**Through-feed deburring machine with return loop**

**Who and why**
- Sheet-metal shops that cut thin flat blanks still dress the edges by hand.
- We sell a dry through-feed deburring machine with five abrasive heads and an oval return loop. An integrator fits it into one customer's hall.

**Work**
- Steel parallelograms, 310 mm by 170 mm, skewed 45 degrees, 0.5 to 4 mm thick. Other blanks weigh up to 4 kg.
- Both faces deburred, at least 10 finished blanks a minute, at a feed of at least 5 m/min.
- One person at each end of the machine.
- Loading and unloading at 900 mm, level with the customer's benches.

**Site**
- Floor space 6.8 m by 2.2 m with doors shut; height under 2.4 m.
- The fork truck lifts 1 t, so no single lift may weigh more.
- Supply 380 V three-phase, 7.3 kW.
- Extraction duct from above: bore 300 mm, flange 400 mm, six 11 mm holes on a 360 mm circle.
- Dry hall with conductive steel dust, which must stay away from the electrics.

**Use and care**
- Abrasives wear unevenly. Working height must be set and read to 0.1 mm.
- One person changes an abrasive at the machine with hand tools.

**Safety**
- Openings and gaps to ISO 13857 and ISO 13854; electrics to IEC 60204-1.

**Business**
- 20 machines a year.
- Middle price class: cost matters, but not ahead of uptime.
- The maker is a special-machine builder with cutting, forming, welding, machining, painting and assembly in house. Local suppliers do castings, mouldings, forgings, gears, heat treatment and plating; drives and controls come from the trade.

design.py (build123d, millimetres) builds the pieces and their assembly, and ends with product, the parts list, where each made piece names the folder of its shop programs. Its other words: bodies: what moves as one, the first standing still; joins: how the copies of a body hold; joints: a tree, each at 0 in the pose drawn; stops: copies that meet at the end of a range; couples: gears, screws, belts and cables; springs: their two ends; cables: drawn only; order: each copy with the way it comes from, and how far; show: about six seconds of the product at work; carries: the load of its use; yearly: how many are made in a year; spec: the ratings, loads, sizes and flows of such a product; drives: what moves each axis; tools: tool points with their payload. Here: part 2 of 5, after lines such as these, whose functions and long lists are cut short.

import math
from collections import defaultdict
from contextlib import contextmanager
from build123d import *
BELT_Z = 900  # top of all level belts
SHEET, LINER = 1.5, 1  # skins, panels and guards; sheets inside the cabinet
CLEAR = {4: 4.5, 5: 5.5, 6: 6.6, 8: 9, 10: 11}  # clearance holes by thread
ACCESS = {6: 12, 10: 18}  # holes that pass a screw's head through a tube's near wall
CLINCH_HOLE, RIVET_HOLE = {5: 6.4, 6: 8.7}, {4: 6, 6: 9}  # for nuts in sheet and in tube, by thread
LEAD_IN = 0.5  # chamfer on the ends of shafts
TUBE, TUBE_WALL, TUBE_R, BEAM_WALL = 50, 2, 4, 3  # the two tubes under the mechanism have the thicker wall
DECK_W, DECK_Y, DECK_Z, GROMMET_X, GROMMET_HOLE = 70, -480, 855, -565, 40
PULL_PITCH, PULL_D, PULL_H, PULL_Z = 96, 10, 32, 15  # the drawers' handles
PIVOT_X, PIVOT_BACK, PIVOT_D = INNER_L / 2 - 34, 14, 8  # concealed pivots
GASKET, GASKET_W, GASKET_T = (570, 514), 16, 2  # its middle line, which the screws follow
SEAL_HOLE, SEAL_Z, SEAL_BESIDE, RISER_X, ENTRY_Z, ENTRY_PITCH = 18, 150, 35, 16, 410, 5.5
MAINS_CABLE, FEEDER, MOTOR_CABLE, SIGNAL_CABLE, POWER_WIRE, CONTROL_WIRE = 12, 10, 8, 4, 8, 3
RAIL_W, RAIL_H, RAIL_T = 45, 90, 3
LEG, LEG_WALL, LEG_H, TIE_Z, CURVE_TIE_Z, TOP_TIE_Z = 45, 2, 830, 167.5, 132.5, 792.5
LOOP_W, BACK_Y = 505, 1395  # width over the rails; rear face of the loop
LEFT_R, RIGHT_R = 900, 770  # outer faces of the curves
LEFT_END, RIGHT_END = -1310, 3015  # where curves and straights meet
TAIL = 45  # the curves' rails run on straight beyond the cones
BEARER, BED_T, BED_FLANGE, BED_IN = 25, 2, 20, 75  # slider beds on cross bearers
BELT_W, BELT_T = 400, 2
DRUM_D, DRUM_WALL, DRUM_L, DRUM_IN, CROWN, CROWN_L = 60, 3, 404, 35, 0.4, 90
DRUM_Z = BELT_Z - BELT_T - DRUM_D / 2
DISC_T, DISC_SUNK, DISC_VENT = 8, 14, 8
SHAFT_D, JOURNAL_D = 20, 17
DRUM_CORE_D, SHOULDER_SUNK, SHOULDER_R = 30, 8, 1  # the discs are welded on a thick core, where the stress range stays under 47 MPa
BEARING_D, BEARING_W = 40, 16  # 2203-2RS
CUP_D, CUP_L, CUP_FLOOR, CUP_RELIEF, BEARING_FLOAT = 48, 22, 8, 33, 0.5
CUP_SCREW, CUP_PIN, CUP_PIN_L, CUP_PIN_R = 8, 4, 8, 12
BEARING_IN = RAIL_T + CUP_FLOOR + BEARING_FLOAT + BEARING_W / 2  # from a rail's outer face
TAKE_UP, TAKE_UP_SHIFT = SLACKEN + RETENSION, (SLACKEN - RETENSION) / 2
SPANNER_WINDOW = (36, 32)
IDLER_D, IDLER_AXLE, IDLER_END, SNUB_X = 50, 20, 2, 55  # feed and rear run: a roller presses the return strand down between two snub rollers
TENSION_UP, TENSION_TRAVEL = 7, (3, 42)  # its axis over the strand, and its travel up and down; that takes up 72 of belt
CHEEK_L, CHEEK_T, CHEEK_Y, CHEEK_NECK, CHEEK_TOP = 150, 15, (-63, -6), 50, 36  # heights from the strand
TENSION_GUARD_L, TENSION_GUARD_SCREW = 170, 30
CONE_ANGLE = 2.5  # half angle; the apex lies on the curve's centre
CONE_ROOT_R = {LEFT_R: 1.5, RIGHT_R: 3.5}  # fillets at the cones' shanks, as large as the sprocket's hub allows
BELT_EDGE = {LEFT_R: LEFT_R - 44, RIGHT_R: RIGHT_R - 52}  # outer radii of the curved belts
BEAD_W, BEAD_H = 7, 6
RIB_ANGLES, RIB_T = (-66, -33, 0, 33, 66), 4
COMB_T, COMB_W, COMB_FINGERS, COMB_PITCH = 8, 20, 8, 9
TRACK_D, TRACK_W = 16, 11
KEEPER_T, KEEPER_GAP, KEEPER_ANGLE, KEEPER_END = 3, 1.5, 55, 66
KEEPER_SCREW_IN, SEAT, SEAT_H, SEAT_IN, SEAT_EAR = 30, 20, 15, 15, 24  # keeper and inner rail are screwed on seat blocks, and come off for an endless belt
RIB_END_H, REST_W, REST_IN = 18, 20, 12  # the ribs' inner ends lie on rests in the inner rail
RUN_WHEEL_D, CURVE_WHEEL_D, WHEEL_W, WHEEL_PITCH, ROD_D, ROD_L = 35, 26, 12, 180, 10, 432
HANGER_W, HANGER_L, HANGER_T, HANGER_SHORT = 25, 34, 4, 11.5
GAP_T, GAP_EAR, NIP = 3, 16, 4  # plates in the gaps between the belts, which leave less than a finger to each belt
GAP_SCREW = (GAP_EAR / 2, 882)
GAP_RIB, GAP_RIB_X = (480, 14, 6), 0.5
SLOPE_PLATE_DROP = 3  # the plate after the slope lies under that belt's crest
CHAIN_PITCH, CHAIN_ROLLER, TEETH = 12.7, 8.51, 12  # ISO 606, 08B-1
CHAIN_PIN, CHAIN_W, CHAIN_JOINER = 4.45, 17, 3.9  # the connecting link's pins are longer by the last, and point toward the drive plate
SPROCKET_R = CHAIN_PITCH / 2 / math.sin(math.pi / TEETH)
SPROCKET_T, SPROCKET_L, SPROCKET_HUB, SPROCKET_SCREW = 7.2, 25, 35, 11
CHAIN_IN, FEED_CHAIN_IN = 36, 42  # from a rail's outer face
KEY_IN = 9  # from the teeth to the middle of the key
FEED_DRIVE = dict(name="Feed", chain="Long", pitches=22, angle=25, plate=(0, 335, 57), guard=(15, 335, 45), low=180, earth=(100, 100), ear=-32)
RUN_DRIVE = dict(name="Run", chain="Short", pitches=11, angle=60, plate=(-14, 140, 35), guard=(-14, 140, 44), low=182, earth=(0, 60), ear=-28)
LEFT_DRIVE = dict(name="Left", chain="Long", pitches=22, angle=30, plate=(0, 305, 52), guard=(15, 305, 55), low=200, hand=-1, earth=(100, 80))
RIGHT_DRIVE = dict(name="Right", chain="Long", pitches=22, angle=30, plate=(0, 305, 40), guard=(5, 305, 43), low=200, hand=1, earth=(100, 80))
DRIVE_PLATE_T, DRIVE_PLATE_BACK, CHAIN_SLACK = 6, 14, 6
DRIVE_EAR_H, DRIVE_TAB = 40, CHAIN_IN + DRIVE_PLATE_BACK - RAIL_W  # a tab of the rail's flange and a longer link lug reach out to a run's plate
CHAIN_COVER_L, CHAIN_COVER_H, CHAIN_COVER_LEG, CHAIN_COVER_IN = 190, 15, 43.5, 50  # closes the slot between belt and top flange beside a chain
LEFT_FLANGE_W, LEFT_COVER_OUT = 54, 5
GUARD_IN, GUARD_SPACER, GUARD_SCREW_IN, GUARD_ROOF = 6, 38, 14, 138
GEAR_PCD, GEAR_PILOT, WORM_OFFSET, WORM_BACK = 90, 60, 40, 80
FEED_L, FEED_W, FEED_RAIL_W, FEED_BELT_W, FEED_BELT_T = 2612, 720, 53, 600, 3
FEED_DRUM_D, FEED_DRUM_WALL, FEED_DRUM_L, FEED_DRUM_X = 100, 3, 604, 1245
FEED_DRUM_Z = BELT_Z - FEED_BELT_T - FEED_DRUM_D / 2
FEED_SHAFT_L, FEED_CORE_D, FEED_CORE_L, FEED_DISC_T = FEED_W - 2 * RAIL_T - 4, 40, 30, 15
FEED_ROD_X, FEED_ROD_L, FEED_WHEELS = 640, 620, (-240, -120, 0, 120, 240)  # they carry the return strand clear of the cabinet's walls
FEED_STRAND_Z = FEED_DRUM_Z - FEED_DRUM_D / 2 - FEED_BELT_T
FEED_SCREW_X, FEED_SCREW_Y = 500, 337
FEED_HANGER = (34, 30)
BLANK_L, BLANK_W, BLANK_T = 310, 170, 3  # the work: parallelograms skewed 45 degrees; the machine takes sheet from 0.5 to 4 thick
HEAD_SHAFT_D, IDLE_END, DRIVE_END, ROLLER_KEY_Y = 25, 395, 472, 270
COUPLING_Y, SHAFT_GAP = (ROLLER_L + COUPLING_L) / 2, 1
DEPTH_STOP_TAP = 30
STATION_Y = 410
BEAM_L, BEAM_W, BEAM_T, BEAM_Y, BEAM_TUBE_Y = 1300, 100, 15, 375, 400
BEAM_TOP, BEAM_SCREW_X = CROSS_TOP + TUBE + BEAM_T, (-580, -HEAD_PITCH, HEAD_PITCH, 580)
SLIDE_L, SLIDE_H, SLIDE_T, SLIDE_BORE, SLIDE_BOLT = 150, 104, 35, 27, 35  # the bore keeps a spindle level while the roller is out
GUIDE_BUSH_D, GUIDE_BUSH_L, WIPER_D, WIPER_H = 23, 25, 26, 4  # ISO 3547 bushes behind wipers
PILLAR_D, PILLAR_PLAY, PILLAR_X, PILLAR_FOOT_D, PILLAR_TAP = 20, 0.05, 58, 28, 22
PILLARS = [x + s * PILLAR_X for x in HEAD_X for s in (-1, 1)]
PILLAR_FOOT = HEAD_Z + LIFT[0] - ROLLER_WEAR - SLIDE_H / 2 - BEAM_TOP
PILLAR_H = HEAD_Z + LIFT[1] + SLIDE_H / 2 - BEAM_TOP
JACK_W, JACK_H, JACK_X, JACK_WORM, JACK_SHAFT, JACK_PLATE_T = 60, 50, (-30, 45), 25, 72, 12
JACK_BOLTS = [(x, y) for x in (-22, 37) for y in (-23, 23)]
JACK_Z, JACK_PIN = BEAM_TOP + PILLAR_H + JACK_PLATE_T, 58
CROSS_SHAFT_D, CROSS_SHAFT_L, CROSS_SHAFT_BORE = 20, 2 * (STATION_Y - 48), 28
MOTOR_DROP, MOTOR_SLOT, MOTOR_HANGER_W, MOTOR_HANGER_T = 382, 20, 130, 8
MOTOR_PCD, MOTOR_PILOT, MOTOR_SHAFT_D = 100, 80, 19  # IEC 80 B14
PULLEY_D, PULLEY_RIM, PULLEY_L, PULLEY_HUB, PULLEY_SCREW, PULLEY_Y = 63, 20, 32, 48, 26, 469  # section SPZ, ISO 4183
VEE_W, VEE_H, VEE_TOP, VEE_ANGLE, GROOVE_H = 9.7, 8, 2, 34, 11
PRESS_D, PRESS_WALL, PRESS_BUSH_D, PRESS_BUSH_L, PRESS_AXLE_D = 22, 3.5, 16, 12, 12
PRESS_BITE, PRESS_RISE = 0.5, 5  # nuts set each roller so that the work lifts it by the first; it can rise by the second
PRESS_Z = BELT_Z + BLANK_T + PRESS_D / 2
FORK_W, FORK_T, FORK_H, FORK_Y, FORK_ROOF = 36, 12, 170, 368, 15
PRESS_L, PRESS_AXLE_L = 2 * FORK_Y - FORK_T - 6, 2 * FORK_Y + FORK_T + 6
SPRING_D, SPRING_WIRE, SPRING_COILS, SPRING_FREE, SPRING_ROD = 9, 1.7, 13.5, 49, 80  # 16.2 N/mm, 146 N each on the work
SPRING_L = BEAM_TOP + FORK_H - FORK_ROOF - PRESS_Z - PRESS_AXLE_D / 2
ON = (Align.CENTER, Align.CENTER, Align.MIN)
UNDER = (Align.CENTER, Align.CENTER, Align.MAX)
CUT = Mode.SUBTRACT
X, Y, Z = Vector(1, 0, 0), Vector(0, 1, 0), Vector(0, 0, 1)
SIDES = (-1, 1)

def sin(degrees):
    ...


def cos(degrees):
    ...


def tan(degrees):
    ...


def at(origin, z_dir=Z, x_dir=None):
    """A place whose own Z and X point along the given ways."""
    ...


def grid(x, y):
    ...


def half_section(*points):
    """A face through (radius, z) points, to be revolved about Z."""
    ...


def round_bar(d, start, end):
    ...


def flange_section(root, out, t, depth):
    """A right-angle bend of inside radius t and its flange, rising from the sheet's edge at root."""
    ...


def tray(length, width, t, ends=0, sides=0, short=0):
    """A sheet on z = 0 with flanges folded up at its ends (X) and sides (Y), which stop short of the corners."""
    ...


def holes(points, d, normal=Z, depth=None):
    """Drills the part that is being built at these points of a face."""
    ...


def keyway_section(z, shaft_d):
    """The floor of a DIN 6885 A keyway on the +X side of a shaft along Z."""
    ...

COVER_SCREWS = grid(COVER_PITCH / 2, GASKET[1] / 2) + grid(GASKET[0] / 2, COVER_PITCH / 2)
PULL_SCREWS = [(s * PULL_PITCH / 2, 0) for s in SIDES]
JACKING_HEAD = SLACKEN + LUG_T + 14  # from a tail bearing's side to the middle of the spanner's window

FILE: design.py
def make_tensioner_cheek():
    """y = 0 is the return strand's underside. The tension roller's axle enters the slot from below, and the belt holds it up against the bolt."""
    slot_top = TENSION_UP + TENSION_TRAVEL[0] + IDLER_AXLE / 2
    with BuildPart() as cheek:
        with BuildSketch():
            with Locations((0, CHEEK_Y[0])):
                RectangleRounded(CHEEK_L, CHEEK_Y[1] - CHEEK_Y[0], 5, align=(Align.CENTER, Align.MIN))
                RectangleRounded(CHEEK_NECK, CHEEK_TOP - CHEEK_Y[0], 5, align=(Align.CENTER, Align.MIN))
                RectangleRounded(IDLER_AXLE + 0.6, 2 * (slot_top - CHEEK_Y[0]), 5, mode=CUT)
        extrude(amount=CHEEK_T)
        holes([(s * SNUB_X, -IDLER_D / 2) for s in SIDES], CLEAR[8])
        holes([(0, CHEEK_TOP, CHEEK_T / 2)], 8, Y, CHEEK_TOP - slot_top)
        holes([(s * TENSION_GUARD_SCREW, CHEEK_Y[0], CHEEK_T / 2) for s in SIDES], 5, Y, 12)
    return cheek.part


TENSION_GUARD_HOLES = grid(TENSION_GUARD_SCREW, (DRUM_L + CHEEK_T) / 2 + IDLER_END)


def make_tensioner_guard():
    with BuildPart() as guard:  # under the rear run; the feed's tensioner lies inside the cabinet
        add(tray(TENSION_GUARD_L, DRUM_L + 2 * (IDLER_END + CHEEK_T), SHEET, ends=CHEEK_Y[1] - CHEEK_Y[0]))
        holes(TENSION_GUARD_HOLES, CLEAR[5])
    return guard.part


def nip_edge(r, drop=0):
    """How far a gap plate ends from the axis of a drum that has this radius over its belt."""
    return round(math.sqrt((r + NIP) ** 2 - (r - BELT_T - GAP_T - drop) ** 2), 1)


REAR_LIP, FEED_LIP, SLOPE_LIP = DRUM_IN - nip_edge(BELT_Z - DRUM_Z), -LEFT_END - FEED_DRUM_X - nip_edge(BELT_Z - FEED_DRUM_Z), 17


def gap_plate(radius, hand, lip, drop=0):
    """Upside down, x = 0 at the joint. It fills the wedge between a cone (+X) and a drum; the cone's small end is at hand * Y.
    Its ears stand on the rails' bottom flanges, so that it cannot tip about its screws."""
    half, reach, top = LOOP_W / 2 - RAIL_T - 2 * GAP_T, BELT_W / 2, BELT_Z - BELT_T - drop
    edge = [(TAIL - nip_edge((radius - LOOP_W / 2 - hand * y) * tan(CONE_ANGLE) + BELT_T, drop), y) for y in (-reach, reach)]
    with BuildPart() as plate:
        with BuildSketch():
            Rectangle(GAP_EAR, 2 * half, align=(Align.MIN, Align.CENTER))
            Polygon((-lip, -reach), *edge, (-lip, reach), align=None)
        extrude(amount=GAP_T)
        for s in SIDES:
            extrude(flange_section((GAP_SCREW[0], s * half, 0), Y * s, GAP_T, top - LEG_H - RAIL_T), GAP_EAR / 2, both=True)
        holes([(GAP_SCREW[0], 0, top - GAP_SCREW[1])], CLINCH_HOLE[5], Y)
    return plate.part


def make_left_entry_plate():
    return gap_plate(LEFT_R, -1, REAR_LIP)


def make_left_exit_plate():
    with BuildPart() as plate:
        add(gap_plate(LEFT_R, 1, FEED_LIP))
        with Locations((0, 49 - BELT_W / 2)):
            Box(40, 50, 2 * GAP_T, align=(Align.MAX, Align.MAX, Align.CENTER), mode=CUT)  # clears the feed's front rail
    return plate.part


def make_right_entry_plate():
    return gap_plate(RIGHT_R, -1, SLOPE_LIP, SLOPE_PLATE_DROP)


def make_right_exit_plate():
    return gap_plate(RIGHT_R, 1, REAR_LIP)


def make_gap_rib():
    with BuildPart() as rib:  # with it a gap plate bears 700 N in the middle
        Box(*GAP_RIB, align=ON)
    return rib.part


# ---------------------------------------------------------------- curves: centre at the origin, bulging to +X, head cone at +Y

def u_band(inner, outer):
    """Half a ring with straight tails."""
    with BuildSketch() as band:
        Circle(outer)
        Circle(inner, mode=CUT)
        Rectangle(2 * outer, 3 * outer, align=(Align.MAX, Align.CENTER), mode=CUT)
        with GridLocations(0, inner + outer, 1, 2):
            Rectangle(TAIL, outer - inner, align=(Align.MAX, Align.CENTER))
    return band.sketch


def cone_z(r):
    """Height of a cone's axis at that radius."""
    return BELT_Z - BELT_T - r * tan(CONE_ANGLE)


def strand_z(r):
    """Height of the return strand's upper face at that radius."""
    return BELT_Z - BELT_T - r * tan(2 * CONE_ANGLE)


def web_holes(face, side):
    """Heights of the cup's screw and pin and of the gap plate's screw in a web. side: 1 outer, -1 inner rail."""
    cup = cone_z(face - side * RAIL_T) - LEG_H - RAIL_T
    return {CLEAR[CUP_SCREW]: cup, CLEAR[CUP_PIN]: cup + side * CUP_PIN_R}, GAP_SCREW[1] - LEG_H - RAIL_T


def curve_web(face, side):
    cup, gap = web_holes(face, side)
    with BuildPart() as web:
        extrude(u_band(*sorted((face, face - side * RAIL_T))), RAIL_H - 2 * RAIL_T)
        for d, z in cup.items():
            holes([(0, face, z)], d, Y, 2 * RAIL_T)
            with BuildSketch(Plane.XZ.offset(face)), Locations((TAKE_UP_SHIFT, z)):
                SlotCenterToCenter(TAKE_UP, d)
        extrude(amount=2 * RAIL_T, both=True, mode=CUT)
        holes([(GAP_SCREW[0] - TAIL, 0, gap)], CLEAR[5], Y)
    return web.part


def top_flange(face, side, width=RAIL_W):
    with BuildPart() as flange:
        extrude(u_band(*sorted((face, face - side * width))), RAIL_T)
    return flange.part


def rail_seats(face):
    """Where the inner rail is screwed down, over the three leg frames."""
    r = face + RAIL_W + SEAT_IN
    return {s: (Pos(-TAIL / 2, s * r) if s else Pos(r, 0)) * Rot(0, 0, 90 * s) for s in (-1, 0, 1)}


def keeper_screws(radius):
    return [(X * (radius - KEEPER_SCREW_IN)).rotate(Axis.Z, a + b) for a in COMB_ANGLES for b in EAR_ANGLES]


def bottom_flange(face, side, chain=False):
    with BuildPart() as flange:
        add(top_flange(face, side))
        if side > 0:
            holes(keeper_screws(face), ACCESS[6])
        else:
            with BuildSketch(), Locations(*rail_seats(face).values()):
                SlotCenterPoint((-SEAT_IN, 0), (0, 0), SEAT_EAR)
            extrude(amount=RAIL_T)
            holes([seat.position for seat in rail_seats(face).values()], CLINCH_HOLE[6])
        with BuildSketch():
            with Locations((CUP_D / 2 + JACKING_HEAD, side * RAIL_W - face)):
                RectangleRounded(SPANNER_WINDOW[0], 2 * SPANNER_WINDOW[1], 3)
            if chain:
                with Locations((-10, face - side * (CHAIN_IN + 27) - 1)):  # the chain leans toward the centre
                    RectangleRounded(170, 80, 3, align=(Align.MIN, Align.CENTER))
        extrude(amount=RAIL_T, mode=CUT)
    return flange.part


def curve_bed(radius):
    edge = BELT_EDGE[radius]
    with BuildPart() as bed:
        with BuildSketch():
            Circle(edge - BEAD_W - TRACK_D - 3)
            Circle(edge - BELT_W, mode=CUT)
            clear = 1.5 * radius * tan(CONE_ANGLE)  # it ends beside the cones, and leaves room to slacken the belt
            Polygon((0, 0), (clear, radius), (-radius, radius), (-radius, -radius), (clear, -radius), align=None, mode=CUT)
        extrude(amount=BED_T)
    return bed.part


def track_radius(radius, lower):
    """Where the track rollers stand that hold the bead; the return strand's bead lies a little further in."""
    bead = BELT_EDGE[radius] - BEAD_W
    return (bead * cos(2 * CONE_ANGLE) if lower else bead) - TRACK_D / 2 - 0.2


def comb_z(radius, lower):
    """Underside of a guide comb."""
    if lower:
        return math.ceil(strand_z(track_radius(radius, True) - TRACK_D / 2) + 0.3) + TRACK_W
    return BELT_Z - BELT_T - 0.5 - TRACK_W - COMB_T


def curve_rib(radius):
    """A radial bearer between the belt's strands, its top on y = 0. Its nose passes between the guide combs."""
    top = BELT_Z - BELT_T - BED_T
    inner, outer, step = radius - LOOP_W + RAIL_T + 1, radius - RAIL_T, BELT_EDGE[radius] - 40
    low, high = comb_z(radius, True) + COMB_T - top, comb_z(radius, False) - top
    with BuildPart() as rib:
        with BuildSketch():
            Polygon((inner, 0), (inner, -RIB_END_H), (inner + REST_W, -RIB_END_H), (step, low), (outer, low), (outer, high), (step, high), (step, 0), align=None)
        extrude(amount=RIB_T)
    return rib.part


def make_rib_rest():
    with BuildPart() as rest:
        Box(REST_W, BELT_Z - BELT_T - BED_T - RIB_END_H - LEG_H - RAIL_T, RIB_T, align=(Align.CENTER, Align.MIN, Align.MIN))
    return rest.part


FINGER_ANGLES = [(k - (COMB_FINGERS - 1) / 2) * COMB_PITCH for k in range(COMB_FINGERS)]
COMB_HALF = COMB_FINGERS * COMB_PITCH / 2
COMB_ANGLES, EAR_ANGLES = (-COMB_HALF - 1, COMB_HALF - 1), (-2 * COMB_PITCH, 2 * COMB_PITCH)


def guide_comb(radius, lower):
    """An arc inside the outer web with one finger for each track roller; the upper one has two ears for the keeper."""
    back, track, ear = radius - RAIL_T, track_radius(radius, lower), radius - KEEPER_SCREW_IN
    with BuildPart() as comb:
        with BuildSketch():
            Circle(back)
            Circle(back - COMB_W, mode=CUT)
            wide = 2 * radius * tan(COMB_HALF - 2)
            Polygon((0, 0), (2 * radius, -wide), (2 * radius, wide), align=None, mode=Mode.INTERSECT)
            with Locations(*[Rot(0, 0, a) for a in FINGER_ANGLES]):
                SlotCenterPoint(((track + back - 12) / 2, 0), (track, 0), 18)
            if not lower:
                with Locations(*[Rot(0, 0, a) * Pos(ear - SEAT_EAR / 2, 0) for a in EAR_ANGLES]):
                    RectangleRounded(KEEPER_SCREW_IN, SEAT + 12, 3, align=(Align.MIN, Align.CENTER))
        extrude(amount=COMB_T)
        holes([(track * cos(a), track * sin(a)) for a in FINGER_ANGLES], 6)
        if not lower:
            holes([(ear * cos(a), ear * sin(a)) for a in EAR_ANGLES], CLEAR[6])
    return comb.part


def belt_keeper(radius):
    """A crescent over the belt's outer edge, which keeps the bead down behind the track rollers. Its ends run out, so that no blank catches."""
    inner, wide = BELT_EDGE[radius] - BEAD_W + 1, radius * tan(KEEPER_END)
    with BuildPart() as keeper:
        with BuildSketch():
            Circle(radius - RAIL_T)
            Circle(inner, mode=CUT)
            for s, corner in zip(SIDES, (Align.MAX, Align.MIN)):
                Rectangle(inner, radius, s * KEEPER_ANGLE, (Align.MIN, corner), CUT)
            Polygon((0, 0), (radius, -wide), (radius, wide), align=None, mode=Mode.INTERSECT)
        extrude(amount=KEEPER_T)
        holes(keeper_screws(radius), CLINCH_HOLE[6])
    return keeper.part


def cone_ends(radius):
    """Distances from the apex to the middles of a cone's two bearings."""
    return [r / cos(CONE_ANGLE) for r in (radius - LOOP_W + BEARING_IN, radius - BEARING_IN)]


def cone_sprocket(radius):
    """From the apex to the sprocket: both curves have their drive on the side away from the operator."""
    return radius - CHAIN_IN if radius == RIGHT_R else radius - LOOP_W + CHAIN_IN


def journal(middle, way):
    """Outline of a shaft's end from the shoulder outward: an m5 seat for a 2203 bearing."""
    r, shoulder, end = (JOURNAL_D + 0.01) / 2, middle - way * BEARING_W / 2, middle + way * BEARING_W / 2
    return [(SHAFT_D / 2, shoulder), (r, shoulder), (r, end - way), (r - 1, end), (0, end)]


def cone_shoulders(radius):
    """Distances from the apex to a cone's small and large end."""
    return BELT_EDGE[radius] - BELT_W - 2, BELT_EDGE[radius] - BEAD_W - 2


def cone_outline(radius):
    near, far = cone_ends(radius)
    small, large = cone_shoulders(radius)
    body = [(SHAFT_D / 2, small), (small * tan(CONE_ANGLE), small), (large * tan(CONE_ANGLE), large), (SHAFT_D / 2, large)]
    return journal(near, -1)[::-1] + body + journal(far, 1)


def cone_key(radius):
    return cone_sprocket(radius) + (-KEY_IN if radius == RIGHT_R else KEY_IN)


def cone(radius):
    with BuildPart() as pulley:
        revolve(half_section(*cone_outline(radius)))
        fillet([root for z in cone_shoulders(radius) for root in shoulder_roots(pulley, z)], CONE_ROOT_R[radius])
        extrude(keyway_section(cone_key(radius), SHAFT_D), 5, mode=CUT)
        with Locations((0, 0, cone_outline(radius)[0][1])):
            Cone(3 * tan(30), 0, 3, align=ON, mode=CUT)  # centre hole
    return pulley.part


def make_curved_belt(radius):
    """Its inner face lies on z = 0, the level of the cones' apex."""
    edge = BELT_EDGE[radius]
    head = Axis((0, 0, 0), (0, cos(CONE_ANGLE), -sin(CONE_ANGLE)))
    with BuildSketch(Plane.YZ) as section:
        Polygon((edge - BELT_W, BELT_T), (edge - BELT_W, 0), (edge - BEAD_W, 0), (edge - BEAD_W, -BEAD_H), (edge, -BEAD_H), (edge, BELT_T), align=None)
    with BuildPart() as belt:
        revolve(section.sketch, head, -180)
        mirror(about=Plane.XZ)
        revolve(section.sketch, Axis.Z, -180)
        revolve(section.sketch.rotate(head, 180), Axis.Z, -180)
    return belt.part


def make_left_outer_web():
    return curve_web(LEFT_R, 1)


def make_left_inner_web():
    return curve_web(LEFT_R - LOOP_W, -1)


def make_left_outer_top_flange():
    return top_flange(LEFT_R, 1)


def make_left_inner_top_flange():
    return top_flange(LEFT_R - LOOP_W, -1, LEFT_FLANGE_W)  # wider, to keep fingers from the chain below


def make_left_outer_bottom_flange():
    return bottom_flange(LEFT_R, 1)


def make_left_inner_bottom_flange():
    return bottom_flange(LEFT_R - LOOP_W, -1, chain=True)


def make_left_bed():
    return curve_bed(LEFT_R)


def make_left_rib():
    return curve_rib(LEFT_R)


def make_left_upper_comb():
    return guide_comb(LEFT_R, False)


def make_left_lower_comb():
    return guide_comb(LEFT_R, True)


def make_left_keeper():
    return belt_keeper(LEFT_R)


def make_left_cone():
    return cone(LEFT_R)


def make_right_outer_web():
    return curve_web(RIGHT_R, 1)


def make_right_inner_web():
    return curve_web(RIGHT_R - LOOP_W, -1)


def make_right_outer_top_flange():
    return top_flange(RIGHT_R, 1)


def make_right_inner_top_flange():
    return top_flange(RIGHT_R - LOOP_W, -1)


def make_right_outer_bottom_flange():
    return bottom_flange(RIGHT_R, 1, chain=True)


def make_right_inner_bottom_flange():
    return bottom_flange(RIGHT_R - LOOP_W, -1)


def make_right_bed():
    return curve_bed(RIGHT_R)


def make_right_rib():
    return curve_rib(RIGHT_R)


def make_right_upper_comb():
    return guide_comb(RIGHT_R, False)


def make_right_lower_comb():
    return guide_comb(RIGHT_R, True)


def make_right_keeper():
    return belt_keeper(RIGHT_R)


def make_right_cone():
    return cone(RIGHT_R)


def return_rod(length):
    with BuildPart() as rod:
        add(round_bar(ROD_D, -length / 2, length / 2))
        holes([(0, 0, s * length / 2) for s in SIDES], 6, depth=12)
    return rod.part


def make_return_rod():
    return return_rod(ROD_L)


def make_feed_return_rod():
    return return_rod(FEED_ROD_L)


def rod_hanger(length):
    """Its eye is at the origin."""
    with BuildPart() as hanger:
        with BuildSketch(), Locations((0, HANGER_SHORT)):
            Rectangle(HANGER_W, length, align=(Align.CENTER, Align.MAX))
        extrude(amount=HANGER_T)
        holes([(0, 0)], CLEAR[6])
    return hanger.part


def make_rod_hanger():
    return rod_hanger(2 * HANGER_SHORT)


def make_long_rod_hanger():
    return rod_hanger(HANGER_L)


def make_feed_rod_hanger():
    return rod_hanger(HANGER_SHORT + BEAM_TOP - FEED_STRAND_Z + RUN_WHEEL_D / 2)


def make_rod_hook():
    with BuildPart() as hook:  # stands on its short end in the left curve, on its long end in the right
        add(rod_hanger(HANGER_L))
        with BuildSketch():
            SlotCenterPoint((HANGER_W, 0), (0, 0), ROD_D + 0.8)
        extrude(amount=HANGER_T, mode=CUT)
    return hook.part


# ---------------------------------------------------------------- drums and chain drives

DRUM_BEARING = LOOP_W / 2 - BEARING_IN
DRUM_KEY, FEED_KEY = LOOP_W / 2 - CHAIN_IN - KEY_IN, FEED_W / 2 - FEED_CHAIN_IN - KEY_IN
DRUM_SHOULDER, FEED_SHOULDER = DRUM_L / 2 - SHOULDER_SUNK, FEED_DRUM_L / 2 - SHOULDER_SUNK


def shoulder_roots(shaft, z):
    """The edges where a shaft's thin ends leave its core."""
    return [e for e in shaft.edges().filter_by(GeomType.CIRCLE) if abs(2 * e.radius - SHAFT_D) < 0.01 and abs(abs(e.arc_center.Z) - z) < 0.01]


def make_drum_shaft():
    with BuildPart() as shaft:
        revolve(half_section(*journal(-DRUM_BEARING, -1)[::-1], *journal(DRUM_BEARING, 1)))
        Cylinder(DRUM_CORE_D / 2, 2 * DRUM_SHOULDER)
        fillet(shoulder_roots(shaft, DRUM_SHOULDER), SHOULDER_R)
        extrude(keyway_section(DRUM_KEY, SHAFT_D), 5, mode=CUT)
    return shaft.part


def crowned_tube(d, wall, length):
    r, end = d / 2, length / 2
    with BuildPart() as tube:  # the crown keeps the belt in the middle
        revolve(half_section((r - wall, -end), (r - CROWN, -end), (r, CROWN_L - end), (r, end - CROWN_L), (r - CROWN, end), (r - wall, end)))
    return tube.part


def make_drum_tube():
    return crowned_tube(DRUM_D, DRUM_WALL, DRUM_L)


def drum_disc(bore, core, t):
    with BuildPart() as disc:
        Cylinder(bore / 2 - 0.1, t, align=ON)
        holes([(0, 0)], core + 0.2)
        holes([(bore / 2, 0)], DISC_VENT)  # vents the drum in welding, and drains it in plating
    return disc.part


def make_drum_disc():
    return drum_disc(DRUM_D - 2 * DRUM_WALL, DRUM_CORE_D, DISC_T)


def make_feed_drum_disc():
    return drum_disc(FEED_DRUM_D - 2 * FEED_DRUM_WALL, FEED_CORE_D, FEED_DISC_T)


def make_feed_drum_tube():
    return crowned_tube(FEED_DRUM_D, FEED_DRUM_WALL, FEED_DRUM_L)


def make_feed_drum_shaft():
    """A stub for each end of a drum, whose middle is z = 0. Belt and rated chain pull bend it by 150 MPa at the shoulder and 21 MPa at the weld."""
    with BuildPart() as shaft:
        add(round_bar(SHAFT_D, FEED_SHOULDER - FEED_CORE_L, FEED_SHAFT_L / 2))
        with Locations((0, 0, FEED_SHOULDER)):
            Cylinder(FEED_CORE_D / 2, FEED_CORE_L, align=UNDER)
        fillet(shoulder_roots(shaft, FEED_SHOULDER), SHOULDER_R)
        extrude(keyway_section(FEED_KEY, SHAFT_D), 5, mode=CUT)
    return shaft.part


CUP_R, CUP_SEAT = CUP_D / 2, (BEARING_D + 0.02) / 2
CUP_OUTSIDE = [(CUP_R - 0.5, CUP_L), (CUP_R, CUP_L - 0.5), (CUP_R, 1.5), (CUP_R - 9, 0)]
CUP_INSIDE = [(CUP_SEAT + 0.5, CUP_L), (CUP_SEAT, CUP_L - 0.5), (CUP_SEAT, CUP_FLOOR), (CUP_RELIEF / 2, CUP_FLOOR), (CUP_RELIEF / 2, CUP_FLOOR - 1)]


def make_bearing_cup():
    with BuildPart() as cup:  # H7 seat, in which the outer ring of a 2203 floats
        revolve(half_section(*CUP_OUTSIDE, (CUP_SCREW / 2, 0), (CUP_SCREW / 2, CUP_FLOOR - 1), *CUP_INSIDE[::-1]))
    return cup.part


CONE_CUP_OUTSIDE, CONE_CUP_BACK = CUP_OUTSIDE[:2] + [(CUP_R, 2), (CUP_R - 19, -1)], Rot(0, -CONE_ANGLE, 0)


def make_cone_cup():
    """Its back is faced at the cone's angle, so that the seat lies in line with the cone; a pin in the web keeps it that way round."""
    with BuildPart() as cup:
        revolve(half_section(*CONE_CUP_OUTSIDE, (0, -1), (0, CUP_FLOOR - 1), *CUP_INSIDE[::-1]))
        split(bisect_by=Plane(CONE_CUP_BACK))
        for x, d in ((0, CUP_SCREW), (CUP_PIN_R, CUP_PIN)):
            with Locations(CONE_CUP_BACK * Pos(x, 0)):
                Hole(d / 2)
    return cup.part


def gear_centre(drive):
    """The gearmotor's shaft, seen from the drum's: X along the conveyor, Y down."""
    return Vector(drive["pitches"] * CHAIN_PITCH, 0).rotate(Axis.Z, drive["angle"])


def gear_screws(drive):
    """Those four of the flange's eight holes that lie clear of the chain."""
    first = 22.5 if drive["angle"] < 45 else 67.5
    return [gear_centre(drive) + Vector(GEAR_PCD / 2, 0).rotate(Axis.Z, first + 90 * k) for k in range(4)]


def guard_screws(drive):
    return [(x - s * GUARD_SCREW_IN, drive["low"] - GUARD_IN - GUARD_SCREW_IN) for x, s in zip(drive["guard"], SIDES)]


def drive_plate(drive):
    x0, x1, top = drive["plate"]
    with BuildPart() as plate:
        with BuildSketch():
            with Locations((x0, top)):
                Rectangle(x1 - x0, drive["low"] - top, align=Align.MIN)
                if "ear" in drive:
                    Rectangle(x0 - drive["ear"], DRIVE_EAR_H, align=(Align.MAX, Align.MIN))
            with Locations(gear_centre(drive)):  # the slots take up the chain's slack
                SlotCenterToCenter(CHAIN_SLACK, GEAR_PILOT + 0.4, drive["angle"], mode=CUT)
            with Locations(*gear_screws(drive)):
                SlotCenterToCenter(CHAIN_SLACK, CLEAR[8], drive["angle"], mode=CUT)
        extrude(amount=DRIVE_PLATE_T)
        holes(guard_screws(drive), 6)
    return plate.part


def chain_guard(drive):
    """Open toward the plate and toward the rail above it, roofed where a curve's rail leaves it. Its lower edge is y = 0."""
    x0, x1, top = drive["guard"]
    half, bend = (x1 - x0) / 2, 2 * SHEET
    high, depth = drive["low"] - GUARD_IN - top - bend, GUARD_SPACER + SHEET
    with BuildPart() as guard:
        with Locations((0, bend)):
            Box(2 * (half - bend), high, SHEET, align=(Align.CENTER, Align.MIN, Align.MIN))
        extrude(flange_section((0, bend, 0), -Y, SHEET, depth), half - bend, both=True)
        for s in SIDES:
            extrude(flange_section((s * (half - bend), bend + high / 2, 0), X * s, SHEET, depth), high / 2, both=True)
        if "hand" in drive:
            extrude(flange_section((drive["hand"] * (half - bend - GUARD_ROOF / 2), bend + high, 0), Y, SHEET, depth), GUARD_ROOF / 2, both=True)
        holes([(s * (half - GUARD_SCREW_IN), GUARD_SCREW_IN) for s in SIDES], CLEAR[6])
    return guard.part


def make_feed_drive_plate():
    return drive_plate(FEED_DRIVE)


def make_feed_chain_guard():
    return chain_guard(FEED_DRIVE)


def make_run_drive_plate():
    return drive_plate(RUN_DRIVE)


def make_run_chain_guard():
    return chain_guard(RUN_DRIVE)


def make_left_drive_plate():
    return drive_plate(LEFT_DRIVE)


def make_left_chain_guard():
    return chain_guard(LEFT_DRIVE)


def make_right_drive_plate():
    return drive_plate(RIGHT_DRIVE)


def make_right_chain_guard():
    return chain_guard(RIGHT_DRIVE)


def chain_cover(leg_h, leg=CHAIN_COVER_LEG):
    """Its face lies on z = 0 beside the belt; its legs cross the channel under the top flange, at +Y."""
    with BuildPart() as cover:
        Box(CHAIN_COVER_L - 4 * SHEET, CHAIN_COVER_H, SHEET, align=(Align.CENTER, Align.MAX, Align.MIN))
        for s in SIDES:
            extrude(flange_section((s * (CHAIN_COVER_L / 2 - 2 * SHEET), -leg_h / 2, 0), X * s, SHEET, leg), leg_h / 2, both=True)
    return cover.part


def make_chain_cover():
    return chain_cover(CHAIN_COVER_H)


def make_left_chain_cover():
    return chain_cover(CHAIN_COVER_H - 5, CHAIN_COVER_LEG + LEFT_COVER_OUT)  # the sprocket at a cone's small end lies higher, and passes under the leg


def make_feed_drive_hanger():
    with BuildPart() as hanger:
        Box(*FEED_HANGER, DRIVE_PLATE_T, align=ON)
    return hanger.part


# ---------------------------------------------------------------- heads, lifts and press rollers

def make_station_beam():
    """+Y points away from the belt."""
    with BuildPart() as beam:
        Box(BEAM_L, BEAM_W, BEAM_T)
        holes([(x, STATION_Y - BEAM_Y) for x in PILLARS], CLEAR[10])
        holes([(x, BEAM_TUBE_Y - BEAM_Y) for x in BEAM_SCREW_X], 10)
        holes([(s * FEED_SCREW_X, FEED_SCREW_Y - BEAM_Y) for s in SIDES], CLEAR[6])
    return beam.part


PILLAR_R = (PILLAR_D - PILLAR_PLAY) / 2
PILLAR_GUIDE = [(PILLAR_R - 1, PILLAR_H), (PILLAR_R, PILLAR_H - 1), (PILLAR_R, PILLAR_FOOT), (PILLAR_FOOT_D / 2, PILLAR_FOOT)]


def make_pillar():
    with BuildPart() as pillar:  # ground and hard chromed where the bushes run
        revolve(half_section((0, 0), (PILLAR_FOOT_D / 2, 0), *PILLAR_GUIDE[::-1], (0, PILLAR_H)))
        holes([(0, 0, PILLAR_H)], 8, depth=PILLAR_TAP)
        holes([(0, 0, 0)], 10, depth=PILLAR_TAP)
        holes([(0, 0, PILLAR_FOOT / 2)], 8, X)  # for a tommy bar
    return pillar.part


BEARING_BOLTS = [(s * SLIDE_BOLT, s * SLIDE_BOLT) for s in SIDES]  # UCFL205, 99 apart
HANGER_BOLTS = [(-SLIDE_BOLT, 25), (19, -37)]  # a key reaches them past the pulley, the lower one between the belt's strands


def make_slide():
    with BuildPart() as slide:
        Box(SLIDE_L, SLIDE_H, SLIDE_T)
        holes([(0, 0)], SLIDE_BORE)
        holes(BEARING_BOLTS, 14)
        holes(HANGER_BOLTS, 10)
        holes([(s * PILLAR_X, 0, 0) for s in SIDES], GUIDE_BUSH_D, Y)
        with Locations(*[at((x, y, 0), Y * y) for x, y in grid(PILLAR_X, SLIDE_H / 2)]):
            CounterSinkHole(WIPER_D / 2, WIPER_D / 2 + LEAD_IN, WIPER_H, 90)
        holes([(0, SLIDE_H / 2, 0)], 12, Y, SLIDE_H / 2)
        holes([(0, -SLIDE_H / 2, 0)], 10, Y, DEPTH_STOP_TAP)
    return slide.part

def make_jack_plate():
    with BuildPart() as plate:
        with BuildSketch():
            RectangleRounded(SLIDE_L, JACK_W, 5)
        extrude(amount=JACK_PLATE_T)
        holes([(0, 0)], 28)
        holes([(s * PILLAR_X, 0) for s in SIDES], CLEAR[8])
        holes(JACK_BOLTS, 6)
    return plate.part


def make_cross_shaft():
    with BuildPart() as shaft:
        Cylinder(CROSS_SHAFT_D / 2, CROSS_SHAFT_L)
        holes([(0, 0, s * CROSS_SHAFT_L / 2) for s in SIDES], 10, depth=CROSS_SHAFT_BORE)
        holes([(0, 0, s * (STATION_Y - JACK_PIN)) for s in SIDES], 4, X)
    return shaft.part


MOTOR_SCREWS = grid(MOTOR_PCD / 2 * cos(45), MOTOR_PCD / 2 * cos(45))


def make_motor_hanger():
    """The head's shaft passes at the origin; with the screws in its slots eased, the motor's weight tensions the V-belt to 65 N a strand."""
    with BuildPart() as hanger:
        with BuildSketch():
            with Locations((0, SLIDE_H / 2 - 2)):
                RectangleRounded(MOTOR_HANGER_W, MOTOR_DROP + 120, 12, align=(Align.CENTER, Align.MAX))
            with Locations(*HANGER_BOLTS):
                SlotCenterToCenter(MOTOR_SLOT, CLEAR[10], 90, mode=CUT)
            SlotCenterToCenter(MOTOR_SLOT, HEAD_SHAFT_D + 4, 90, mode=CUT)
        extrude(amount=MOTOR_HANGER_T)
        holes([(0, -MOTOR_DROP)], MOTOR_PILOT + 0.4)
        holes([(x, y - MOTOR_DROP) for x, y in MOTOR_SCREWS], CLEAR[6])
    return hanger.part


PULLEY_KEYWAY = {HEAD_SHAFT_D: (8.05, 15.8), MOTOR_SHAFT_D: (6.05, 12.3)}  # DIN 6885, D10: width, floor from the axis


def pulley(bore):
    r, middle, floor = PULLEY_D / 2 + VEE_TOP, PULLEY_RIM / 2, VEE_W / 2 - GROOVE_H * tan(VEE_ANGLE / 2)
    width, top = PULLEY_KEYWAY[bore]
    with BuildPart() as wheel:
        revolve(half_section((bore / 2, 0.5), (bore / 2 + 0.5, 0), (r, 0), (r, middle - VEE_W / 2), (r - GROOVE_H, middle - floor), (r - GROOVE_H, middle + floor),
                             (r, middle + VEE_W / 2), (r, PULLEY_RIM), (PULLEY_HUB / 2, PULLEY_RIM), (PULLEY_HUB / 2, PULLEY_L), (bore / 2, PULLEY_L)))
        Box(top, width, PULLEY_L, align=(Align.MIN, Align.CENTER, Align.MIN), mode=CUT)
        holes([(PULLEY_HUB / 2, 0, PULLEY_SCREW)], 6, X, PULLEY_HUB / 2)
    return wheel.part


def make_head_pulley():
    return pulley(HEAD_SHAFT_D)


def make_motor_pulley():
    return pulley(MOTOR_SHAFT_D)


HEAD_KEYS = (ROLLER_KEY_Y, PULLEY_Y - PULLEY_L / 2)


def keyed_bar(start, end, key):
    with BuildPart() as shaft:  # ground bar, h7
        add(round_bar(HEAD_SHAFT_D, start, end))
        extrude(keyway_section(key, HEAD_SHAFT_D), 5, mode=CUT)
    return shaft.part


def make_head_shaft():
    return keyed_bar(SHAFT_GAP / 2 - COUPLING_Y, COUPLING_Y - SHAFT_GAP / 2, HEAD_KEYS[0])


def make_drive_spindle():
    return keyed_bar(COUPLING_Y + SHAFT_GAP / 2, DRIVE_END, HEAD_KEYS[1])


def make_idle_spindle():
    return round_bar(HEAD_SHAFT_D, -IDLE_END, -COUPLING_Y - SHAFT_GAP / 2)


def make_press_post():
    slot, low = PRESS_AXLE_D + 0.4, PRESS_Z - BLANK_T - PRESS_AXLE_D / 2 - BEAM_TOP
    stroke = BLANK_T + PRESS_RISE - 0.5
    with BuildPart() as post:
        with BuildSketch() as outline:
            Rectangle(FORK_W, FORK_H, align=(Align.CENTER, Align.MIN))
            fillet(outline.vertices().group_by(Axis.Y)[-1], 5)
            with Locations((0, low + (slot + stroke) / 2)):
                SlotCenterToCenter(stroke, slot, 90, mode=CUT)  # its ends stop the axle
            with Locations((0, low + slot / 2)):
                Rectangle(SPRING_D + 1, FORK_H - FORK_ROOF - low - slot / 2, align=(Align.CENTER, Align.MIN), mode=CUT)
        extrude(amount=FORK_T)
        holes([(0, FORK_H, FORK_T / 2)], CLEAR[6], Y, FORK_ROOF)
    return post.part


def make_press_axle():
    with BuildPart() as axle:
        add(round_bar(PRESS_AXLE_D, -PRESS_AXLE_L / 2, PRESS_AXLE_L / 2))
        holes([(0, 0, s * FORK_Y) for s in SIDES], 5, X)  # for the rods that guide the springs
    return axle.part


def make_press_tube():
    with BuildPart() as tube:
        Cylinder(PRESS_D / 2, PRESS_L)
        holes([(0, 0)], PRESS_D - 2 * PRESS_WALL)
        holes([(0, 0, s * PRESS_L / 2) for s in SIDES], PRESS_BUSH_D, depth=PRESS_BUSH_L)
    return tube.part


def make_press_spring():
    with BuildPart() as spring:
        Cylinder(SPRING_D / 2, SPRING_L, align=ON)
        holes([(0, 0)], SPRING_D - 2 * SPRING_WIRE)
    return spring.part


# ---------------------------------------------------------------- bought: fasteners

HEX = {5: (8, 4.7), 6: (10, 5.2), 8: (13, 6.8), 10: (16, 8.4), 12: (18, 10.8), 16: (24, 14.8)}  # across flats, height of the nut


def hexagon(flats, z=0):
    with BuildSketch(Plane.XY.offset(z)) as outline:
        RegularPolygon(flats / 2, 6, major_radius=False)
    return outline.sketch


def shank(d, length):
    return [(0, -length), (d / 2 - 0.5, -length), (d / 2, 0.5 - length)]


def make_cap_screw(d, length):
    head, key = {4: (7, 3), 5: (8.5, 4), 6: (10, 5), 8: (13, 6), 10: (16, 8), 14: (21, 12)}[d]
    with BuildPart() as screw:
        revolve(half_section(*shank(d, length), (d / 2, 0), (head / 2, 0), (head / 2, 0.9 * d), (head / 2 - 0.1 * d, d), (0, d)))
        extrude(hexagon(key, d), -0.55 * d, mode=CUT)
    return screw.part


def make_button_screw(d, length):
    head, key = {4: (7.6, 2.5), 5: (9.5, 3), 6: (10.5, 4), 8: (14, 5), 10: (17.5, 6)}[d]
    high = 0.55 * d
    with BuildPart() as screw:
        revolve(half_section(*shank(d, length), (d / 2, 0), (head / 2, 0), (head / 2, 0.15 * high), (0.45 * head, 0.45 * high), (0.62 * key, high), (0, high)))
        extrude(hexagon(key, high), -0.6 * high, mode=CUT)
    return screw.part


def make_countersunk_screw(d, length):
    with BuildPart() as screw:
        revolve(half_section(*shank(d, length), (d / 2, -0.62 * d), (1.12 * d, 0), (0, 0)))
        extrude(hexagon(5), -0.4 * d, mode=CUT)
    return screw.part


def make_hex_bolt(d, length):
    with BuildPart() as bolt:
        revolve(half_section(*shank(d, length), (d / 2, 0), (0, 0)))
        extrude(hexagon(HEX[d][0]), 0.64 * d)
    return bolt.part


def make_set_screw(d, length):
    with BuildPart() as screw:
        revolve(half_section(*shank(d, length), (d / 2, 0), (0, 0)))
        extrude(hexagon(d / 2), -2, mode=CUT)
    return screw.part


def make_nut(d, thin=False):
    with BuildPart() as nut:
        extrude(hexagon(HEX[d][0]), d / 2 if thin else HEX[d][1])
        holes([(0, 0)], d)
    return nut.part


def turned(*points):
    with BuildPart() as part:
        revolve(half_section(*points))
    return part.part


def make_weld_stud():
    return turned((0, 0), (3.25, 0), (3.25, 1), (2.5, 1), (2.5, 16), (0, 16))


def make_clinch_stud():
    return turned((0, 0), (2.5, 0), (2.5, 15.4), (1.9, 16), (0, 16))


def make_clinch_nut(d):
    r, high = {5: (4.35, 2), 6: (5.5, 4)}[d]
    return turned((d / 2, high), (r, high), (r, 0), (CLINCH_HOLE[d] / 2, 0), (CLINCH_HOLE[d] / 2, -0.9), (d / 2, -0.9))


RIVET_NUT = {4: (9, 1, 4.2, 8.7), 6: (13, 1.5, 4.7, 11.2)}  # as set: the head and its thickness, start and end of the thread


def make_rivet_nut(d):
    (head, t, start, end), r, neck = RIVET_NUT[d], RIVET_HOLE[d] / 2, 0.6 * d
    return turned((neck, t), (head / 2, t), (head / 2, 0), (r, 0), (r, -end), (d / 2, -end), (d / 2, -start), (neck, -start))


def make_threaded_rod(d, length):
    return turned(*shank(d, length), (d / 2, 0), (0, 0))


def make_lock_nut(d):
    with BuildPart() as nut:
        add(make_nut(d))
        with Locations((0, 0, HEX[d][1])):
            Cone(0.75 * d, 0.64 * d, 0.3 * d, align=ON)  # nylon insert
        holes([(0, 0)], d)
    return nut.part


def make_shoulder_screw():
    with BuildPart() as screw:
        revolve(half_section(*shank(6, 11), (3, 0), (PIVOT_D / 2, 0), (PIVOT_D / 2, 10), (6.5, 10), (6.5, 15.5), (0, 15.5)))
        extrude(hexagon(4, 15.5), -3.3, mode=CUT)
    return screw.part


def make_spring_pin(length):
    end = length / 2
    return turned((1.2, -end), (1.7, -end), (2, 1 - end), (2, end - 1), (1.7, end), (1.2, end))


def make_guard_spacer():
    return turned((3.2, 0), (6, 0), (6, GUARD_SPACER), (3.2, GUARD_SPACER))


def make_key(shaft_d):
    """It lies as in its shaft."""
    with BuildPart() as key:
        extrude(keyway_section(0, shaft_d), {20: 6, 25: 7}[shaft_d])
    return key.part


def make_levelling_foot():
    with BuildPart() as foot:
        revolve(half_section((0, 0), (36, 0), (36, 6), (18, 22), (11, 25), (0, 25)))
        extrude(hexagon(24, 25), 9)
        Cylinder(8, 94, align=ON)
    return foot.part


def make_door_knob():
    return turned((2.5, 1), (3.5, 1), (3.5, 0), (6, 0), (6, 12), (9, 16), (9, 20), (7, 22), (0, 22), (0, 18), (2.5, 18))


def grommet(hole, bore):
    r = hole / 2
    return turned((bore / 2, -3), (r + 3, -3), (r + 3, 0), (r, 0), (r, SHEET), (r + 3, SHEET), (r + 3, SHEET + 3), (bore / 2, SHEET + 3))


def make_grommet():
    return grommet(GROMMET_HOLE, GROMMET_HOLE - 8)


def make_cable_seal(d, t=SHEET):
    r = SEAL_HOLE / 2  # its cone is pushed through a sheet of thickness t
    return turned((d / 2, -3), (r - 1, -3), (r + 1, 0), (r, 0), (r, t), (r + 3, t), (r + 3, t + 3), (d / 2, t + 3))


def make_cable_entry():
    with BuildPart() as entry:
        add(grommet(GROMMET_HOLE, 0))
        with GridLocations(ENTRY_PITCH, ENTRY_PITCH, 4, 4):
            Hole(SIGNAL_CABLE / 2)
    return entry.part


def make_tube_bush():
    bore = LEG - 2 * LEG_WALL
    with BuildPart() as bush:
        with BuildSketch():
            RectangleRounded(LEG, LEG, TUBE_R)
        extrude(amount=3)
        with BuildSketch():
            RectangleRounded(bore, bore, TUBE_R - LEG_WALL)
        extrude(amount=-12)
        with BuildSketch():
            RectangleRounded(bore - 5, bore - 5, 5)
        extrude(amount=12, both=True, mode=CUT)
    return bush.part


def make_cover_gasket():
    with BuildPart() as gasket:  # as squeezed by a third
        with BuildSketch():
            Rectangle(GASKET[0] + GASKET_W, GASKET[1] + GASKET_W)
            Rectangle(GASKET[0] - GASKET_W, GASKET[1] - GASKET_W, mode=CUT)
        extrude(amount=GASKET_T)
        holes(COVER_SCREWS, CLEAR[5])
    return gasket.part


def make_drawer_handle():
    x, z = PULL_PITCH / 2, PULL_H - PULL_D / 2
    with BuildPart() as handle:
        with BuildLine(Plane.XZ):
            FilletPolyline((-x, 0), (-x, z), (x, z), (x, 0), radius=12)
        with BuildSketch(), Locations((-x, 0)):
            Circle(PULL_D / 2)
        sweep()
        holes(PULL_SCREWS, 5, depth=10)
    return handle.part


# ---------------------------------------------------------------- bought: bearings and drive parts

def make_outer_ring():
    with BuildPart() as ring:  # self-aligning ball bearing 2203-2RS: a spherical raceway between two seals
        Cylinder(BEARING_D / 2, BEARING_W)
        Sphere(17.55, mode=CUT)
        with Locations(*[(0, 0, s * (BEARING_W / 2 - 0.6)) for s in SIDES]):
            Cylinder(17, 0.8)
        holes([(0, 0)], 24.1)
    return ring.part


def make_inner_ring():
    with BuildPart() as ring:  # with its two rows of balls
        Sphere(17.5)
        Cylinder(BEARING_D / 2, BEARING_W - 3, mode=Mode.INTERSECT)
        Cylinder(12, BEARING_W)
        holes([(0, 0)], JOURNAL_D)
    return ring.part


def make_unit_housing(unit):
    r, ear, x = unit["width"] / 2, (unit["length"] - unit["bolts"]) / 2, unit["bolts"] / 2
    lean = math.degrees(math.asin((r - ear) / x))
    flank = [(r * sin(lean), r * cos(lean)), (x + ear * sin(lean), ear * cos(lean))]
    with BuildPart() as housing:
        with BuildSketch():
            Circle(r)
            with PolarLocations(0, 2):
                Polygon(*[(u, -v) for u, v in flank], *flank[::-1], align=None)
            with PolarLocations(x, 2):
                Circle(ear)
        extrude(amount=unit["flange"])
        with Locations((0, 0, unit["flange"])):
            Cone(r - 2, r - 4, unit["hub"] - unit["flange"], align=ON)
        with Locations(at((0, 0, unit["hub"] - 6), (cos(50), -sin(50), 0))):
            Cylinder(3, r + 6, align=ON)  # grease nipple
        Cylinder(r - 6, unit["flange"], mode=CUT)
        holes([(0, 0)], unit["rim"] + 0.1)
        holes([(-x, 0), (x, 0)], unit["hole"])
        with Locations((0, 0, unit["middle"])):
            Cylinder(unit["rim"] / 2 + 5.05, 8.1, mode=CUT)  # raceway
    return housing.part


def make_unit_ring(unit):
    with BuildPart() as ring:
        with Locations((0, 0, unit["height"])):
            Cylinder(unit["rim"] / 2, unit["ring"], align=UNDER)
        with Locations((0, 0, unit["middle"])):
            Cylinder(unit["rim"] / 2 + 5, 8)  # balls and cage
        holes([(0, 0)], unit["bore"])
        holes([(unit["rim"] / 2, 0, unit["height"] - 4.5)], 6, X, 8)
    return ring.part


def make_press_bush():
    r, bore = PRESS_BUSH_D / 2 + 0.02, PRESS_AXLE_D / 2 + 0.025
    return turned((bore, 2), (11, 2), (11, 0), (r, 0), (r, 2.5 - PRESS_BUSH_L), (r - 0.5, 2 - PRESS_BUSH_L), (bore, 2 - PRESS_BUSH_L))


def make_guide_bush():
    r = GUIDE_BUSH_D / 2 + 0.02
    return turned((PILLAR_D / 2, 0), (r, 0), (r, 0.6 - GUIDE_BUSH_L), (r - 0.4, -GUIDE_BUSH_L), (PILLAR_D / 2, -GUIDE_BUSH_L))


def make_wiper():
    r = WIPER_D / 2 + 0.02
    return turned((PILLAR_R, 0), (r, 0), (r, 0.4 - WIPER_H), (r - 0.4, -WIPER_H), (PILLAR_R + 1, -WIPER_H), (PILLAR_R, -1))


def make_track_roller():
    with BuildPart() as roller:
        revolve(half_section(*shank(6, COMB_T), (3, 0), (6, 0), (6, 0.6), (TRACK_D / 2, 0.6), (TRACK_D / 2, TRACK_W), (0, TRACK_W)))
        extrude(hexagon(4, TRACK_W), -4, mode=CUT)
    return roller.part


def make_return_wheel(d):
    r, half = d / 2, WHEEL_W / 2
    side = [(ROD_D / 2 + 0.02, half - 2), (r - 4, half - 2), (r - 4, half), (r - 1, half), (r, half - 1)]
    return turned(*side, *[(u, -z) for u, z in side[::-1]])


def idler_body(length):
    with BuildPart() as idler:
        Cylinder(IDLER_D / 2, length)
        chamfer(idler.edges().filter_by(GeomType.CIRCLE), 1)
        Cylinder(IDLER_AXLE / 2, length + 2 * IDLER_END)
    return idler.part


def make_snub_roller(length):
    with BuildPart() as roller:
        add(idler_body(length))
        holes([(0, 0, s * (length / 2 + IDLER_END)) for s in SIDES], 8, depth=15)
    return roller.part


def make_tension_roller(length):
    end = length / 2 + IDLER_END + CHEEK_T
    with BuildPart() as roller:
        add(idler_body(length))
        Cylinder(IDLER_AXLE / 2 + 4, length + 2 * IDLER_END - 0.6)  # collars locate it between the cheeks
        add(round_bar(IDLER_AXLE, -end, end))
    return roller.part


def make_sprocket():
    tip, half = SPROCKET_R + 2.5, SPROCKET_T / 2
    with BuildPart() as sprocket:
        revolve(half_section((SHAFT_D / 2, -half), (tip - 6, -half), (tip, 1.6 - half), (tip, half - 1.6), (tip - 6, half), (SPROCKET_HUB / 2, half),
                             (SPROCKET_HUB / 2, SPROCKET_L - half), (SHAFT_D / 2, SPROCKET_L - half)))
        with BuildSketch():
            seat = 0.505 * CHAIN_ROLLER
            x, y = -seat * sin(24), seat * cos(24)
            with PolarLocations(SPROCKET_R, TEETH):
                Circle(seat)
                Polygon((x, y), (x, -y), (x + 5 * cos(24), -y - 5 * sin(24)), (x + 5 * cos(24), y + 5 * sin(24)), align=None)
        extrude(amount=half, both=True, mode=CUT)
        Box(12.8, 6, 2 * SPROCKET_L, align=(Align.MIN, Align.CENTER, Align.CENTER), mode=CUT)
        holes([(SPROCKET_HUB / 2, 0, SPROCKET_SCREW)], 6, X, 8)
    return sprocket.part


def make_chain(drive):
    run, turn = drive["pitches"], TEETH // 2
    half = [Vector((k - run / 2) * CHAIN_PITCH, SPROCKET_R) for k in range(run)]
    half += [X * (run * CHAIN_PITCH / 2) + (Y * SPROCKET_R).rotate(Axis.Z, -180 * k / turn) for k in range(turn)]
    pins = [X * (run * CHAIN_PITCH / 2) + p * s for s in (1, -1) for p in half]
    links = [at((p + q) / 2, Z, q - p) for p, q in zip(pins, pins[1:] + pins[:1])]
    with BuildPart() as chain:
        with BuildSketch(), Locations(*pins):
            Circle(CHAIN_ROLLER / 2)
        extrude(amount=3.9)
        with BuildSketch(Plane.XY.offset(3.9)), Locations(*links[::2]):
            SlotCenterToCenter(CHAIN_PITCH, 11.8)
        extrude(amount=1.8)
        with BuildSketch(Plane.XY.offset(5.7)), Locations(*links[1::2]):
            SlotCenterToCenter(CHAIN_PITCH, 10.8)
        extrude(amount=1.6)
        with BuildSketch(), Locations(*pins):
            Circle(CHAIN_PIN / 2)
        extrude(amount=CHAIN_W / 2)
        mirror(about=Plane.XY)
        with BuildSketch(), Locations(*pins[1:3]):  # the connecting link
            Circle(CHAIN_PIN / 2)
        extrude(amount=-CHAIN_W / 2 - CHAIN_JOINER)
    return chain.part


def make_flat_belt(centres, drum_d, width, t):
    with BuildPart() as belt:
        with BuildSketch():
            SlotCenterToCenter(centres, drum_d + 2 * t)
            SlotCenterToCenter(centres, drum_d, mode=CUT)
        extrude(amount=width / 2, both=True)
    return belt.part


def belt_outline(centres, drum_d, t, x, layer):
    """The face inside a belt's inner (layer 0) or outer side (layer t), with the return strand at +Y and the tensioner at x."""
    r, rise = drum_d / 2 + layer, IDLER_D / 2 + TENSION_UP
    span = math.hypot(SNUB_X, rise)
    wrap, free = math.degrees(math.asin((IDLER_D + t) / span) - math.atan2(rise, SNUB_X)), math.sqrt(span ** 2 - (IDLER_D + t) ** 2)
    with BuildSketch() as outline:
        SlotCenterToCenter(centres, 2 * r)
        with BuildLine():
            edge = Line((x - SNUB_X - 1, r), (x - SNUB_X, r))
            for radius, turn, straight in ((IDLER_D / 2 + t - layer, wrap, free), (IDLER_D / 2 + layer, -2 * wrap, free), (IDLER_D / 2 + t - layer, wrap, 1)):
                arc = JernArc(edge @ 1, edge % 1, radius, turn)
                edge = Line(arc @ 1, arc @ 1 + (arc % 1) * straight)
            Polyline(edge @ 1, (x, 0), (x - SNUB_X - 1, r))
        make_face()
    return outline.sketch


def make_tensioned_belt(centres, drum_d, width, t, x):
    with BuildPart() as belt:
        extrude(belt_outline(centres, drum_d, t, x, t), width / 2, both=True)
        extrude(belt_outline(centres, drum_d, t, x, 0), width / 2, both=True, mode=CUT)
    return belt.part


def make_v_belt():
    r, narrow = PULLEY_D / 2 + VEE_TOP, VEE_W / 2 - VEE_H * tan(VEE_ANGLE / 2)
    section = half_section((r, -VEE_W / 2), (r, VEE_W / 2), (r - VEE_H, narrow), (r - VEE_H, -narrow))
    with BuildPart() as belt:
        revolve(section, revolution_arc=180)
        for turn in (0, 180):
            extrude(section.rotate(Axis.Z, turn), MOTOR_DROP / 2, dir=-Y)
        mirror(about=Plane.XZ.offset(MOTOR_DROP / 2))
    return belt.part


def motor_body(d, length, box):
    """An induction motor from z = 0 downward: end shield, finned frame, fan cowl, and the terminal box at +Y."""
    with BuildPart() as motor:
        Cylinder(0.38 * d, length - 10, align=UNDER)
        with BuildSketch(Plane.XY.offset(-0.2 * d)):
            Circle(0.44 * d)
            with PolarLocations(0.45 * d, 20):
                Rectangle(0.09 * d, 3)
        extrude(amount=0.6 * d - length)
        revolve(half_section((0, 3 - length), (0.36 * d, 3 - length), (0.36 * d, -length), (d / 2 - 8, -length), (d / 2, 8 - length),
                             (d / 2, 0.4 * d - length), (0, 0.4 * d - length)))
        with Locations((0, 0.3 * d, -0.2 * d)):
            Box(box, d / 2, box, align=(Align.CENTER, Align.MIN, Align.MAX))
    return motor.part


HEAD_MOTOR, GEAR_MOTORS = (156, 237, 98), {63: (124, 190, 80), 71: (140, 215, 86)}  # over the fins, length, terminal box


def make_head_motor():
    with BuildPart() as motor:
        add(motor_body(*HEAD_MOTOR))
        Cylinder(MOTOR_PILOT / 2, 3, align=ON)
        holes(MOTOR_SCREWS, 6, depth=14)
        holes([(0, 0)], MOTOR_SHAFT_D + 0.1, depth=200)
        with Locations((0, 0, -100)):
            Cylinder(38, 91, mode=CUT)  # the stator's bore
    return motor.part


def make_head_rotor():
    with BuildPart() as rotor:
        r = MOTOR_SHAFT_D / 2
        revolve(half_section((0, -195), (r, -195), (r, -145), (37.5, -145), (37.5, -55), (r, -55), (r, 39), (r - 1, 40), (0, 40)))
        with Locations((0, 0, 24)):
            Box(12, 6, 30, align=(Align.MIN, Align.CENTER, Align.CENTER))  # key
    return rotor.part


def gear_motor_place(hand):
    """The motor on its gearbox; the worm lies at hand * Y of the output shaft."""
    return at((50, hand * WORM_OFFSET, -WORM_BACK), -X, Y)


def make_gearmotor(frame, hand):
    with BuildPart() as gear:
        revolve(half_section((0, 3), (GEAR_PILOT / 2, 3), (GEAR_PILOT / 2, 0), (55, 0), (55, -12), (34, -12), (34, -WORM_BACK - 40), (0, -WORM_BACK - 40)))
        with BuildSketch(Plane.XY.offset(-WORM_BACK)), Locations((0, hand * 11)):
            RectangleRounded(100, 122, 12)
        extrude(amount=36, both=True)
        add(gear_motor_place(hand) * motor_body(*GEAR_MOTORS[frame]))
        with PolarLocations(GEAR_PCD / 2, 8, 22.5):
            Hole(4, 12)
        holes([(0, 0)], SHAFT_D + 0.1, depth=WORM_BACK + 31)
        with Locations((0, 0, -WORM_BACK)):
            Cylinder(32.5, 20.2, mode=CUT)
    return gear.part


GEAR_FACE = DRIVE_PLATE_BACK + DRIVE_PLATE_T  # from the chain's middle to the gearmotor's flange


def make_gear_shaft():
    r = SHAFT_D / 2
    with BuildPart() as shaft:  # with its worm wheel and key
        revolve(half_section((0, -WORM_BACK - 30), (r, -WORM_BACK - 30), (r, 39), (r - 1, 40), (0, 40)))
        with Locations((0, 0, -WORM_BACK)):
            Cylinder(32, 20)
        extrude(keyway_section(GEAR_FACE + KEY_IN, SHAFT_D), 6)
    return shaft.part
